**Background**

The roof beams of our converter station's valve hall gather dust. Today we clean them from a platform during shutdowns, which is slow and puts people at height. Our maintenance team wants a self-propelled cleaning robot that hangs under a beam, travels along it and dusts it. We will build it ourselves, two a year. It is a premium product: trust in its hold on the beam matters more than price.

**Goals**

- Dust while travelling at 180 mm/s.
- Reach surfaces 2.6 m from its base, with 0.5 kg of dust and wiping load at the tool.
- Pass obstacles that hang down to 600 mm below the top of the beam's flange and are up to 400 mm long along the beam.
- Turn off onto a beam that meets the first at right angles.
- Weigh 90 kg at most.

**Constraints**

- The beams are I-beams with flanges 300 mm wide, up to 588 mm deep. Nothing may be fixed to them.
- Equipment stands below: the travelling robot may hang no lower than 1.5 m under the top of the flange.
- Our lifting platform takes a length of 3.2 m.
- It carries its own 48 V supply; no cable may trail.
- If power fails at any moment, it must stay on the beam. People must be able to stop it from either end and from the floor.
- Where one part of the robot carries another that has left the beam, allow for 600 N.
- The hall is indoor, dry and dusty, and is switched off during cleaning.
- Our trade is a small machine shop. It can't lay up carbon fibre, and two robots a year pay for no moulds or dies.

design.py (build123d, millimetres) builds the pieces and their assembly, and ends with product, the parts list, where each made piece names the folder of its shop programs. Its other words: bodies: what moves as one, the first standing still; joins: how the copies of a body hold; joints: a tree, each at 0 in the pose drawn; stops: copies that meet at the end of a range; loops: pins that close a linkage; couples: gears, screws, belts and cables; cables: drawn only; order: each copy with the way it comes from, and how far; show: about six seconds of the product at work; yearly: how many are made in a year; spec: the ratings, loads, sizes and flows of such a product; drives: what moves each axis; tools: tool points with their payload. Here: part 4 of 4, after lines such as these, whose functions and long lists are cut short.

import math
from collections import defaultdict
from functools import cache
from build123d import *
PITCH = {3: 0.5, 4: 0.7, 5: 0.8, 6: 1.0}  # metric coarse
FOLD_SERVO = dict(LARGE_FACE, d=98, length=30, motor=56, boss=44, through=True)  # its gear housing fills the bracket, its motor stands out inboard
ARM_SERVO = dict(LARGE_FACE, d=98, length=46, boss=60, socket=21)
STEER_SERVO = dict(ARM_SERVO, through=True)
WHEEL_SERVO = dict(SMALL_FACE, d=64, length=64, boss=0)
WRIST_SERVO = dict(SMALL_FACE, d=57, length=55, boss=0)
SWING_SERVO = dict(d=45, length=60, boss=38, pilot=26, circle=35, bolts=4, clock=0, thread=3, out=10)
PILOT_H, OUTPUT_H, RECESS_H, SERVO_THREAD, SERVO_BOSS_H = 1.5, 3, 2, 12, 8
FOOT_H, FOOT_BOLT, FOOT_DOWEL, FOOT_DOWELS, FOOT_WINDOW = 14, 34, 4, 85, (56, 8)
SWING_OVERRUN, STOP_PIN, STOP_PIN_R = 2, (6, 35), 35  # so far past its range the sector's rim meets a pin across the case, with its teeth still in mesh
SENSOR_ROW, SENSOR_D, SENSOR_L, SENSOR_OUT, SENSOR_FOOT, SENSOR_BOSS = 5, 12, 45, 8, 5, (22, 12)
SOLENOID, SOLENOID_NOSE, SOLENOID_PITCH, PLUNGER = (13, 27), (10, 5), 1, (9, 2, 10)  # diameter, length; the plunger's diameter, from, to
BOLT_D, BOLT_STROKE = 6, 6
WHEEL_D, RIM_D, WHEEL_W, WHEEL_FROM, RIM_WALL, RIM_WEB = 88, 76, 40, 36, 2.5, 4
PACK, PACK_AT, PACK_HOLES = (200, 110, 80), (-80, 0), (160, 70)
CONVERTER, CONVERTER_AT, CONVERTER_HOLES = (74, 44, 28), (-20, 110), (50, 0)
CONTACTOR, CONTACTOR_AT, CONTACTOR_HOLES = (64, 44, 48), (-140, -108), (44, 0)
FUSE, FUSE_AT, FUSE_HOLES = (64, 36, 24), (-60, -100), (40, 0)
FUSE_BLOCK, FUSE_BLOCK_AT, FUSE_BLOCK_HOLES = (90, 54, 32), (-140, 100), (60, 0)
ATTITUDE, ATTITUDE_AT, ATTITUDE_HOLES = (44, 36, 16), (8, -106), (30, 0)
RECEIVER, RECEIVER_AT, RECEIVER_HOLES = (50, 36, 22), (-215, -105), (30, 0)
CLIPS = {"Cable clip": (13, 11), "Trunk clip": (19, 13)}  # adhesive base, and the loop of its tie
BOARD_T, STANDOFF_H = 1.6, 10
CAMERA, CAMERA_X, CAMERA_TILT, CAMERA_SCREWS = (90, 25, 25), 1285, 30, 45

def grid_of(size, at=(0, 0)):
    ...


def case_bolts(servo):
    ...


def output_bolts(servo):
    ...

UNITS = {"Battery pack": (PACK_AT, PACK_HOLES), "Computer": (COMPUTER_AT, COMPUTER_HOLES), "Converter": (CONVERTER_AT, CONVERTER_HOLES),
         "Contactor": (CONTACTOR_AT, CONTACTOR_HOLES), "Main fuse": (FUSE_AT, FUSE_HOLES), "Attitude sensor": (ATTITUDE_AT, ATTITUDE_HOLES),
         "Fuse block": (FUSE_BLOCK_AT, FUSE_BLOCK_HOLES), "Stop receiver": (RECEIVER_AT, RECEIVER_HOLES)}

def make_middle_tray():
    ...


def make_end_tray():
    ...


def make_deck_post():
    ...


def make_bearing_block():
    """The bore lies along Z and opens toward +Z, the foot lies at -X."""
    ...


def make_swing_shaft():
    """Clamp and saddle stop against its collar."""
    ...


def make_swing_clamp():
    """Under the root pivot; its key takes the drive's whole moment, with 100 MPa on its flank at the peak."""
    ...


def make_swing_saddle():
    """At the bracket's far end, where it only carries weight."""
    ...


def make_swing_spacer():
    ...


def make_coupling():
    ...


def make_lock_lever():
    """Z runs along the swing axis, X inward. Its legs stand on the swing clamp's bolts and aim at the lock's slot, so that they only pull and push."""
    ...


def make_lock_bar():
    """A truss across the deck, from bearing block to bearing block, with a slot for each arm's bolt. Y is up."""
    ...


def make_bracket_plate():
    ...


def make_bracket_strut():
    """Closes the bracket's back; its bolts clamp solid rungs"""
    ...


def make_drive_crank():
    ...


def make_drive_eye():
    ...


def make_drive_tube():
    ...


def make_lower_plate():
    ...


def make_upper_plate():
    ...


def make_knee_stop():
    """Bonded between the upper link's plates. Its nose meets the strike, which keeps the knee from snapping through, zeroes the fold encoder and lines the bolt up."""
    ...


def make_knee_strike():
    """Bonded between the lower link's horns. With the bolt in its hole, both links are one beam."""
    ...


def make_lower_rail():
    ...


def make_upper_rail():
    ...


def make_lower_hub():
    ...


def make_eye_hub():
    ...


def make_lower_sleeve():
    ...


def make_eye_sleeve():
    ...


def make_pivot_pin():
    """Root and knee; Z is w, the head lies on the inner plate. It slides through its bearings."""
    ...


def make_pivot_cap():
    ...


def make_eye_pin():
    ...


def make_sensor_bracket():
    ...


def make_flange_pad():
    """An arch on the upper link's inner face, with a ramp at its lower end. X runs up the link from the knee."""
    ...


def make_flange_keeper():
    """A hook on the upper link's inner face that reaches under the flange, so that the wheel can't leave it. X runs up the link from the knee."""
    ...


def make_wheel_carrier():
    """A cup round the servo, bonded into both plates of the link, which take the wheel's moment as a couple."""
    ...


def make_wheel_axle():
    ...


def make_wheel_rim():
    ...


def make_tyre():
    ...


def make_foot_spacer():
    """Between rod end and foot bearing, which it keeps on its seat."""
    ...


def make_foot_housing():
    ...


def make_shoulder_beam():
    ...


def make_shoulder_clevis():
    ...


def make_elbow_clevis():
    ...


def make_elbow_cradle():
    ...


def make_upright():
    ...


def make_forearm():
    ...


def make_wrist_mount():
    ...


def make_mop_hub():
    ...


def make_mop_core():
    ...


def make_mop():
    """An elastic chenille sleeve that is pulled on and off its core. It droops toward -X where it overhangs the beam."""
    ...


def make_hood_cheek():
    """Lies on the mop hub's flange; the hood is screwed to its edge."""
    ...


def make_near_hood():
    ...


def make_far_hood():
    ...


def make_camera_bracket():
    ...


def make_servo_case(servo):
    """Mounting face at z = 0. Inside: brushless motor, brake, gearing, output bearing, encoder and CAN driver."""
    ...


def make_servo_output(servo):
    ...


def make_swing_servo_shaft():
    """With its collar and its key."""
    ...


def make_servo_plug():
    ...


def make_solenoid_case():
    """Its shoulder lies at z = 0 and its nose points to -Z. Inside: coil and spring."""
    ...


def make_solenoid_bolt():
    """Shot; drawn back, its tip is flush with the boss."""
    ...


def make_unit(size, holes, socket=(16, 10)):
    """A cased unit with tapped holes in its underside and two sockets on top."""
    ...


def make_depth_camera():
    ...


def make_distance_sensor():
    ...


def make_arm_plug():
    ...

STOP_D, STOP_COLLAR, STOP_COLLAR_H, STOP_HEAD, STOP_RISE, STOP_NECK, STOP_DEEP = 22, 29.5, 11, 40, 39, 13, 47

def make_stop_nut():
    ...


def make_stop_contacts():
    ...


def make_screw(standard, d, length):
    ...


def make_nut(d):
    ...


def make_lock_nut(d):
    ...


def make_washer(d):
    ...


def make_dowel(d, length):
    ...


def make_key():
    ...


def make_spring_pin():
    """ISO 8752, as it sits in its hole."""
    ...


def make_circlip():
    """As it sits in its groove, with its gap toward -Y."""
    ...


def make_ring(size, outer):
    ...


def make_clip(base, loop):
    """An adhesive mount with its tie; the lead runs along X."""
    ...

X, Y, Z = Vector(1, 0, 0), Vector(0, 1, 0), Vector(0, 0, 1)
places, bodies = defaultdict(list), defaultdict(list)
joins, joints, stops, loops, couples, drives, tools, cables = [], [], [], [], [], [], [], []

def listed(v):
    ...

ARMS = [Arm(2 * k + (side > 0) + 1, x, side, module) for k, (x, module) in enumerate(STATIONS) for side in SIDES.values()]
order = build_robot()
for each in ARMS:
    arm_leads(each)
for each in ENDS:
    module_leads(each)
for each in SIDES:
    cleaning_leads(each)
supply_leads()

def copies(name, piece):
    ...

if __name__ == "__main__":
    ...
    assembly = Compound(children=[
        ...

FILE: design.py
        *copies("Camera bracket", make_camera_bracket()),  # Camera bracket
        *copies("Depth camera", make_depth_camera()),  # Depth camera
        *copies("Shoulder beam", make_shoulder_beam()),  # Shoulder beam
        *copies("Middle tray", make_middle_tray()),  # Middle tray
        *copies("Foot housing", make_foot_housing()),  # Foot housing
        *copies("Foot spacer", make_foot_spacer()),  # Foot spacer
        *copies("Deck post", make_deck_post()),  # Deck post
        *copies("End tray", make_end_tray()),  # End tray
        *copies("Swing shaft", make_swing_shaft()),  # Swing shaft
        *copies("Swing clamp", make_swing_clamp()),  # Swing clamp
        *copies("Swing saddle", make_swing_saddle()),  # Swing saddle
        *copies("Bracket plate", make_bracket_plate()),  # Bracket plate
        *copies("Bracket strut", make_bracket_strut()),  # Bracket strut
        *copies("Swing spacer", make_swing_spacer()),  # Swing spacer
        *copies("Bearing block", make_bearing_block()),  # Bearing block
        *copies("Coupling", make_coupling()),  # Coupling
        *copies("Lower plate", make_lower_plate()),  # Lower plate
        *copies("Lower hub", make_lower_hub()),  # Lower hub
        *copies("Lower sleeve", make_lower_sleeve()),  # Lower sleeve
        *copies("Lower rail", make_lower_rail()),  # Lower rail
        *copies("Pivot pin", make_pivot_pin()),  # Pivot pin
        *copies("Pivot cap", make_pivot_cap()),  # Pivot cap
        *copies("Upper plate", make_upper_plate()),  # Upper plate
        *copies("Eye hub", make_eye_hub()),  # Eye hub
        *copies("Eye sleeve", make_eye_sleeve()),  # Eye sleeve
        *copies("Upper rail", make_upper_rail()),  # Upper rail
        *copies("Knee stop", make_knee_stop()),  # Knee stop
        *copies("Knee strike", make_knee_strike()),  # Knee strike
        *copies("Lock lever", make_lock_lever()),  # Lock lever
        *copies("Lock bar", make_lock_bar()),  # Lock bar
        *copies("Sensor bracket", make_sensor_bracket()),  # Sensor bracket
        *copies("Flange pad", make_flange_pad()),  # Flange pad
        *copies("Flange keeper", make_flange_keeper()),  # Flange keeper
        *copies("Distance sensor", make_distance_sensor()),  # Distance sensor
        *copies("Eye pin", make_eye_pin()),  # Eye pin
        *copies("Arm plug", make_arm_plug()),  # Arm plug
        *copies("Wheel carrier", make_wheel_carrier()),  # Wheel carrier
        *copies("Wheel axle", make_wheel_axle()),  # Wheel axle
        *copies("Wheel rim", make_wheel_rim()),  # Wheel rim
        *copies("Tyre", make_tyre()),  # Tyre
        *copies("Drive tube", make_drive_tube()),  # Drive tube
        *copies("Drive crank", make_drive_crank()),  # Drive crank
        *copies("Drive eye", make_drive_eye()),  # Drive eye
        *copies("Upright", make_upright()),  # Upright
        *copies("Shoulder clevis", make_shoulder_clevis()),  # Shoulder clevis
        *copies("Elbow cradle", make_elbow_cradle()),  # Elbow cradle
        *copies("Forearm", make_forearm()),  # Forearm
        *copies("Wrist mount", make_wrist_mount()),  # Wrist mount
        *copies("Elbow clevis", make_elbow_clevis()),  # Elbow clevis
        *copies("Mop hub", make_mop_hub()),  # Mop hub
        *copies("Hood cheek", make_hood_cheek()),  # Hood cheek
        *copies("Mop core", make_mop_core()),  # Mop core
        *copies("Mop", make_mop()),  # Mop
        *copies("Near hood", make_near_hood()),  # Near hood
        *copies("Far hood", make_far_hood()),  # Far hood
        *copies("Swing servo case", make_servo_case(SWING_SERVO)),  # Swing servo case
        *copies("Swing servo output", make_swing_servo_shaft()),  # Swing servo output
        *copies("Lock nut M4", make_lock_nut(4)),  # Lock nut M4
        *copies("Large washer M5", make_washer(5)),  # Large washer M5
        *copies("Steering servo case", make_servo_case(STEER_SERVO)),  # Steering servo case
        *copies("Steering servo output", make_servo_output(STEER_SERVO)),  # Steering servo output
        *copies("Battery pack", make_unit(PACK, PACK_HOLES)),  # Battery pack
        *copies("Converter", make_unit(CONVERTER, CONVERTER_HOLES)),  # Converter
        *copies("Contactor", make_unit(CONTACTOR, CONTACTOR_HOLES)),  # Contactor
        *copies("Main fuse", make_unit(FUSE, FUSE_HOLES, (22, 10))),  # Main fuse
        *copies("Attitude sensor", make_unit(ATTITUDE, ATTITUDE_HOLES)),  # Attitude sensor
        *copies("Fuse block", make_unit(FUSE_BLOCK, FUSE_BLOCK_HOLES, (44, 12))),  # Fuse block
        *copies("Stop receiver", make_unit(RECEIVER, RECEIVER_HOLES)),  # Stop receiver
        *copies("Stop button nut", make_stop_nut()),  # Stop button nut
        *copies("Stop button contacts", make_stop_contacts()),  # Stop button contacts
        *copies("Trunk clip", make_clip(*CLIPS["Trunk clip"])),  # Trunk clip
        *copies("Washer M6", make_washer(6)),  # Washer M6
        *copies("Fold servo case", make_servo_case(FOLD_SERVO)),  # Fold servo case
        *copies("Fold servo output", make_servo_output(FOLD_SERVO)),  # Fold servo output
        *copies("Cable clip", make_clip(*CLIPS["Cable clip"])),  # Cable clip
        *copies("Lock nut M3", make_lock_nut(3)),  # Lock nut M3
        *copies("Sensor nut", make_nut(SENSOR_D)),  # Sensor nut
        *copies("Wheel servo case", make_servo_case(WHEEL_SERVO)),  # Wheel servo case
        *copies("Wheel servo output", make_servo_output(WHEEL_SERVO)),  # Wheel servo output
        *copies("Shoulder servo case", make_servo_case(ARM_SERVO)),  # Shoulder servo case
        *copies("Shoulder servo output", make_servo_output(ARM_SERVO)),  # Shoulder servo output
        *copies("Elbow servo case", make_servo_case(ARM_SERVO)),  # Elbow servo case
        *copies("Elbow servo output", make_servo_output(ARM_SERVO)),  # Elbow servo output
        *copies("Wrist servo case", make_servo_case(WRIST_SERVO)),  # Wrist servo case
        *copies("Wrist servo output", make_servo_output(WRIST_SERVO)),  # Wrist servo output
        *copies("Servo plug", make_servo_plug()),  # Servo plug
        *copies("Lock solenoid case", make_solenoid_case()),  # Lock solenoid case
        *copies("Lock solenoid bolt", make_solenoid_bolt()),  # Lock solenoid bolt
        *copies("Bearing 6000 inner", make_ring(6000, False)),  # Bearing 6000 inner
        *copies("Bearing 6000 outer", make_ring(6000, True)),  # Bearing 6000 outer
        *copies("Bearing 6005 inner", make_ring(6005, False)),  # Bearing 6005 inner
        *copies("Bearing 6005 outer", make_ring(6005, True)),  # Bearing 6005 outer
        *copies("Bearing 6805 inner", make_ring(6805, False)),  # Bearing 6805 inner
        *copies("Bearing 6805 outer", make_ring(6805, True)),  # Bearing 6805 outer
        *copies("Bearing 6902 inner", make_ring(6902, False)),  # Bearing 6902 inner
        *copies("Bearing 6902 outer", make_ring(6902, True)),  # Bearing 6902 outer
        *copies("Button screw M3x6", make_screw("ISO7380", 3, 6)),  # Button screw M3x6
        *copies("Button screw M3x8", make_screw("ISO7380", 3, 8)),  # Button screw M3x8
        *copies("Button screw M3x10", make_screw("ISO7380", 3, 10)),  # Button screw M3x10
        *copies("Button screw M3x12", make_screw("ISO7380", 3, 12)),  # Button screw M3x12
        *copies("Button screw M3x16", make_screw("ISO7380", 3, 16)),  # Button screw M3x16
        *copies("Button screw M3x30", make_screw("ISO7380", 3, 30)),  # Button screw M3x30

        *copies("Button screw M4x6", make_screw("ISO7380", 4, 6)),  # Button screw M4x6
        *copies("Button screw M4x8", make_screw("ISO7380", 4, 8)),  # Button screw M4x8
        *copies("Button screw M4x12", make_screw("ISO7380", 4, 12)),  # Button screw M4x12
        *copies("Button screw M4x16", make_screw("ISO7380", 4, 16)),  # Button screw M4x16
        *copies("Button screw M4x45", make_screw("ISO7380", 4, 45)),  # Button screw M4x45
        *copies("Button screw M5x12", make_screw("ISO7380", 5, 12)),  # Button screw M5x12
        *copies("Button screw M6x10", make_screw("ISO7380", 6, 10)),  # Button screw M6x10
        *copies("Button screw M6x20", make_screw("ISO7380", 6, 20)),  # Button screw M6x20
        *copies("Cap screw M3x45", make_screw("ISO4762", 3, 45)),  # Cap screw M3x45
        *copies("Cap screw M3x50", make_screw("ISO4762", 3, 50)),  # Cap screw M3x50
        *copies("Cap screw M4x50", make_screw("ISO4762", 4, 50)),  # Cap screw M4x50
        *copies("Cap screw M4x55", make_screw("ISO4762", 4, 55)),  # Cap screw M4x55
        *copies("Cap screw M4x60", make_screw("ISO4762", 4, 60)),  # Cap screw M4x60
        *copies("Cap screw M4x80", make_screw("ISO4762", 4, 80)),  # Cap screw M4x80
        *copies("Cap screw M4x100", make_screw("ISO4762", 4, 100)),  # Cap screw M4x100
        *copies("Cap screw M5x16", make_screw("ISO4762", 5, 16)),  # Cap screw M5x16
        *copies("Cap screw M5x20", make_screw("ISO4762", 5, 20)),  # Cap screw M5x20
        *copies("Cap screw M5x25", make_screw("ISO4762", 5, 25)),  # Cap screw M5x25
        *copies("Sunk screw M4x20", make_screw("ISO10642", 4, 20)),  # Sunk screw M4x20
        *copies("Sunk screw M5x20", make_screw("ISO10642", 5, 20)),  # Sunk screw M5x20
        *copies("Sunk screw M6x20", make_screw("ISO10642", 6, 20)),  # Sunk screw M6x20
        *copies("Dowel 4x35", make_dowel(FOOT_DOWEL, 35)),  # Dowel 4x35
        *copies("Swing stop pin", make_dowel(*STOP_PIN)),  # Swing stop pin
        *copies("Parallel key", make_key()),  # Parallel key
        *copies("Spring pin", make_spring_pin()),  # Spring pin
        *copies("Circlip", make_circlip()),  # Circlip
        *copies("Nut M3", make_nut(3)),  # Nut M3
        *copies("Nut M4", make_nut(4)),  # Nut M4
    ])

CARBON = "#1d1d1f plastic"
BLACK, BRIGHT = "#1d1d1f paint", "aluminium"
LAMINATE, AL, AL7, STEEL = "phenolic laminate", "aluminium 6061-T6", "aluminium 7075-T6", "steel C45"
MADE = [
    (LAMINATE, CARBON, "Middle tray, Middle deck, End tray, End deck, Gear cheek, Bracket plate"),
    (AL, BLACK, "Lower plate, Upper plate, Case tie, Deck post, Drive tube, Lower rail, Upper rail, Upright, Forearm, Mop core"),
    ("mild steel S235", BLACK, "Steering rod"),
    (AL, BLACK, "Swing clamp, Gear foot, Steering ring, Lower hub, Eye hub, Wheel carrier, Rod end, Wrist mount, Sensor bracket, Flange keeper, Hood cheek, Knee strike, Lock bar"),
    (AL7, BLACK, "Knee stop, Lock lever"),
    (AL, BRIGHT, "Riser, Bearing block, Swing spacer, Lower sleeve, Eye sleeve, Foot housing, Foot spacer, Head spacer, Shoulder beam, Shoulder clevis, Elbow clevis, Elbow cradle, Wheel rim, Mop hub"),
    (AL7, BRIGHT, "Drive crank, Drive eye, Wheel axle, Coupling, Pivot pin, Pivot cap, Eye pin, Steering shaft"),
    (STEEL, "steel", "Swing gear, Swing pinion, Swing shaft"),
    ("aluminium 5052-H32", "#232326 paint", "Near hood"),
    ("aluminium 5052-H32", "#e9e2a0 paint", "Far hood"),
    ("PA12", CARBON, "Gear guard, Mirrored gear guard, Bracket strut, Swing saddle, Flange pad, Trunk guide, Camera bracket"),
    ("FR4", "green plastic", "Power board, Control board"),
]


def threads(d, spots, top, bottom):
    return [{"male": False, "d": d, "pitch": PITCH[d], "from": [x, y, top], "to": [x, y, bottom]} for x, y in spots]


def bought_servo(kind, servo, name, grams, finish, output_finish):
    output_grams = round(grams * (0.15 if "out_thread" in servo else 0.05))
    case = {"bought": name, "material": "aluminium", "finish": finish, "grams": grams - output_grams}
    if "through" not in servo:
        case["threads"] = threads(servo["thread"], case_bolts(servo), 0, -SERVO_THREAD)
    output = {"bought": name, "material": "steel", "finish": output_finish, "grams": output_grams}
    if "out_thread" in servo:
        output["threads"] = threads(servo["out_thread"], output_bolts(servo), OUTPUT_H, OUTPUT_H - SERVO_THREAD)
    return {f"{kind} case": case, f"{kind} output": output}


def bought_unit(piece, name, grams, finish):
    return {piece: {"bought": name, "material": "aluminium", "finish": finish, "grams": grams, "threads": threads(4, grid_of(UNITS[piece][1]), 0, 8)}}


def standard_parts():
    words = {"Cap screw": "ISO4762", "Button screw": "ISO7380", "Sunk screw": "ISO10642", "Nut": "ISO4032", "Lock nut": "ISO10511", "Washer": "ISO7089", "Dowel": "ISO2338"}
    parts = {}
    for piece in places:
        kind, _, size = piece.rpartition(" ")
        if kind in words:
            parts[piece] = {"bought": f"{words[kind]} {size}", "finish": "blackened steel" if piece == "Sunk screw M6x20" else "zinc steel"}
        elif size in ("inner", "outer"):
            parts[piece] = {"bought": kind.upper()}
    return parts


PLANETARY_98 = "servo actuator 98 mm, 48 V 9 A peak, planetary 64:1, 48 N m rated, 120 N m peak, brake, absolute encoder, CAN driver"
LOCK_SOLENOID = "tubular pull solenoid 13 x 27, 48 V 16 W at 25% duty, 1 N over its return spring, stroke 6, nose M10 x 1, hardened 6 mm bolt"
STOP_BUTTON = "latching mushroom stop switch for a 22 mm hole, two break contacts 10 A"
pieces = {
    **{name: {"folder": name.lower().replace(" ", "_"), "material": material, "finish": finish} for material, finish, names in MADE for name in names.split(", ")},
    **bought_servo("Swing servo", SWING_SERVO, "servo actuator 45 mm, 48 V 3 A peak, strain wave 100:1, 7 N m rated, 11 N m peak, keyed 10 mm shaft, brake holding 24 N m, absolute encoder, CAN driver", 330, BRIGHT, "steel"),
    **bought_servo("Fold servo", FOLD_SERVO, "servo actuator 98 mm, 48 V 6 A peak, three-stage planetary 240:1, 170 N m rated, 280 N m peak, brake, absolute encoder, CAN driver with a spare 0.5 A output", 1900, BLACK, "steel"),
    **bought_servo("Wheel servo", WHEEL_SERVO, "servo actuator 64 mm, 48 V 3 A peak, planetary 36:1, 4 N m rated, 12 N m peak, brake, encoder, CAN driver with a spare 0.5 A output", 450, BRIGHT, "blackened steel"),
    **bought_servo("Steering servo", STEER_SERVO, f"{PLANETARY_98}, through holes", 950, BLACK, "steel"),
    **bought_servo("Shoulder servo", ARM_SERVO, "servo actuator 98 mm, 48 V 8 A peak, strain wave 160:1, 120 N m rated, 229 N m peak, brake, absolute encoder, CAN driver", 1450, BLACK, "steel"),
    **bought_servo("Elbow servo", ARM_SERVO, PLANETARY_98, 950, BLACK, "steel"),
    **bought_servo("Wrist servo", WRIST_SERVO, "servo actuator 57 mm, 48 V 4 A peak, planetary 40:1, 9 N m rated, 27 N m peak, brake, absolute encoder, CAN driver", 400, BLACK, "blackened steel"),
    **bought_unit("Battery pack", "lithium battery pack 48 V 10 Ah, 50 A, in a case with tapped feet, with protection board, thermistor and switch", 2900, "#6b3f38 plastic"),
    **bought_unit("Computer", "embedded computer 12 V 25 W with CAN, USB 3 and radio", 520, BLACK),
    **bought_unit("Converter", "DC-DC converter 48 V to 12 V 5 A, with input fuse", 150, BLACK),
    **bought_unit("Contactor", "DC contactor 60 V 50 A with pre-charge, coil 12 V 0.3 A", 180, "black plastic"),
    **bought_unit("Main fuse", "two-way fuse holder with fuses 58 V 40 A and 3 A", 60, "black plastic"),
    **bought_unit("Fuse block", "fuse block with four fuses 58 V 30 A and a negative bar, covered", 160, "black plastic"),
    **bought_unit("Stop receiver", "radio emergency stop receiver 12 V 1 W, contact 2 A that opens without signal, with its hand transmitter", 90, BLACK),
    **bought_unit("Attitude sensor", "attitude sensor 12 V 0.5 W, CAN", 40, BLACK),
    "Stop button": {"bought": STOP_BUTTON, "material": "pa6", "finish": "red plastic", "grams": 28,
                    "threads": [{"male": True, "d": STOP_D, "pitch": 1.5, "from": [0, 0, -STOP_NECK], "to": [0, 0, -0.5]}]},
    "Stop button nut": {"bought": STOP_BUTTON, "material": "pa6", "finish": "grey plastic", "grams": 4,
                        "threads": [{"male": False, "d": STOP_D, "pitch": 1.5, "from": [0, 0, 0], "to": [0, 0, 6]}]},
    "Stop button contacts": {"bought": STOP_BUTTON, "material": "pa6", "finish": "grey plastic", "grams": 28},
    "Lock solenoid case": {"bought": LOCK_SOLENOID, "material": "steel", "finish": "blackened steel", "grams": 18,
                           "threads": [{"male": True, "d": SOLENOID_NOSE[0], "pitch": SOLENOID_PITCH, "from": [0, 0, -SOLENOID_NOSE[1]], "to": [0, 0, 0]}]},
    "Lock solenoid bolt": {"bought": LOCK_SOLENOID, "material": "steel", "finish": "steel", "grams": 10},
    "Depth camera": {"bought": "depth camera 90 x 25 x 25, USB 5 V 3 W", "material": "aluminium", "finish": "dark grey paint", "grams": 72,
                     "threads": threads(3, grid_of((CAMERA_SCREWS, 0)), 0, 6)},
    "Distance sensor": {"bought": "laser distance sensor M12 x 1, 10 to 60 V 1 W, CAN", "material": "brass", "finish": "black plastic", "grams": 22,
                        "threads": [{"male": True, "d": SENSOR_D, "pitch": 1, "from": [0, 0, 0], "to": [0, 0, SENSOR_L]}]},
    "Sensor nut": {"bought": "ISO4035 M12x1", "finish": "zinc steel"},
    "Large washer M5": {"bought": "large or penny washer ISO7093 M5, 15 x 1, zinc steel", "material": "mild steel", "finish": "zinc steel", "grams": 1.21},
    "Parallel key": {"bought": "parallel key DIN6885 A 5 x 5 x 32, steel C45", "material": "steel C45", "finish": "bright steel", "grams": 6.1},
    "Swing stop pin": {"bought": "hardened dowel pin ISO 8734 6 x 35, type A", "material": "bearing steel 100Cr6", "finish": "bright steel", "grams": 7.7},
    "Spring pin": {"bought": "slotted spring pin ISO 8752 8 x 45, heavy duty, 42.76 kN", "material": "spring steel", "finish": "oiled spring steel", "grams": 10},
    "Circlip": {"bought": "shaft circlip DIN 471 25 x 1.2, groove 23.9 x 1.3", "material": "spring steel", "finish": "blackened spring steel", "grams": 1.8, "flexible": True},
    "Servo plug": {"bought": "keyed plug, 4 way 9 A", "material": "pa6", "finish": "#efe6c4 plastic", "grams": 3},
    "Arm plug": {"bought": "keyed plug and socket, 8 way 9 A, on an adhesive mount", "material": "pa6", "finish": "white plastic", "grams": 9},
    "Tyre": {"bought": "polyurethane tyre 88 x 76 x 40", "material": "polyurethane", "finish": "black rubber", "grams": 72},
    "Mop": {"bought": "chenille microfibre duster sleeve, elastic, 440 long", "material": "fabric", "finish": "#b9b4b4 fabric", "grams": 130},
    "Standoff": {"bought": "brass board pillar, 10 long, tapped M3 through", "material": "brass", "finish": "brass", "grams": 1.8, "threads": threads(3, [(0, 0)], 0, STANDOFF_H)},
    "Grommet": {"bought": "rubber grommet for a 12 mm hole in a 5 mm panel, bore 8", "material": "rubber", "finish": "black rubber", "grams": 0.9},
    **{piece: {"bought": f"adhesive cable tie mount {base} x {base}, with its tie", "material": "pa6", "finish": "black plastic", "grams": base / 20} for piece, (base, _) in CLIPS.items()},
    "Test stand": {"bought": "test beam 4000 x 300 on legs", "material": "steel", "finish": "#5b5654 paint", "grams": 85000, "prop": True},
    **standard_parts(),
}


def pose(**values):
    """The two arms of the left module, all wheels and both cleaning arms move alike."""
    groups = {"swing": ["swing 1", "swing 2"], "fold": ["fold 1", "fold 2"], "travel": ["travel"], "wheels": [arm.name("wheel") for arm in ARMS],
              "rod": ["steer left rod"], "module": ["steer left module"], "shoulder": ["near shoulder", "far shoulder"], "counterweight": ["far shoulder"],
              "elbow": ["near elbow", "far elbow"], "wrist": ["near wrist", "far wrist"],
              "swing_lock": ["swing lock 1", "swing lock 2"], "knee_lock": ["knee lock 1", "knee lock 2"]}
    return {joint: value for word, value in values.items() for joint in groups[word]}


product = {
    "name": "Beam-hanging cleaning robot",
    "yearly": 2,
    "pieces": pieces,
    "bodies": dict(bodies),
    "joins": joins,
    "joints": joints,
    "stops": stops,
    "loops": loops,
    "couples": couples,
    "drives": drives,
    "tools": tools,
    "cables": cables,
    "order": order,
    "show": [
        {"move": pose(travel=400, wheels=round(math.degrees(400 / (WHEEL_D / 2))), wrist=-20), "seconds": 2.2},  # mops the flange at 180 mm/s, with all arms locked
        {"move": pose(swing_lock=BOLT_STROKE, knee_lock=BOLT_STROKE), "seconds": 0.15},
        {"move": pose(swing=20, elbow=25, shoulder=18, wrist=10), "seconds": 0.8},  # an end module lets go, the mops lift
        {"move": pose(fold=40, counterweight=40), "seconds": 0.8},  # its arms fold under an obstacle
        {"move": pose(swing=5, rod=20, module=20, counterweight=65), "seconds": 0.8},  # it steers toward a branch, and the far arm leans out against it
        {"move": pose(swing=20, rod=0, module=0, counterweight=40), "seconds": 0.7},
        {"move": pose(fold=0, shoulder=18), "seconds": 0.8},
        {"move": pose(swing=0, elbow=0, shoulder=0, wrist=0), "seconds": 0.7},
        {"move": pose(swing_lock=0, knee_lock=0), "seconds": 0.15},
    ],
    "spec": {
        "grams": 90000,
        "volts": 48,
        "loads": [{"on": "Rod end-2", "newtons": 600}, {"on": "Drive eye-1", "newtons": 500, "way": listed(ARMS[0].crank.way(X))}],
    },
}
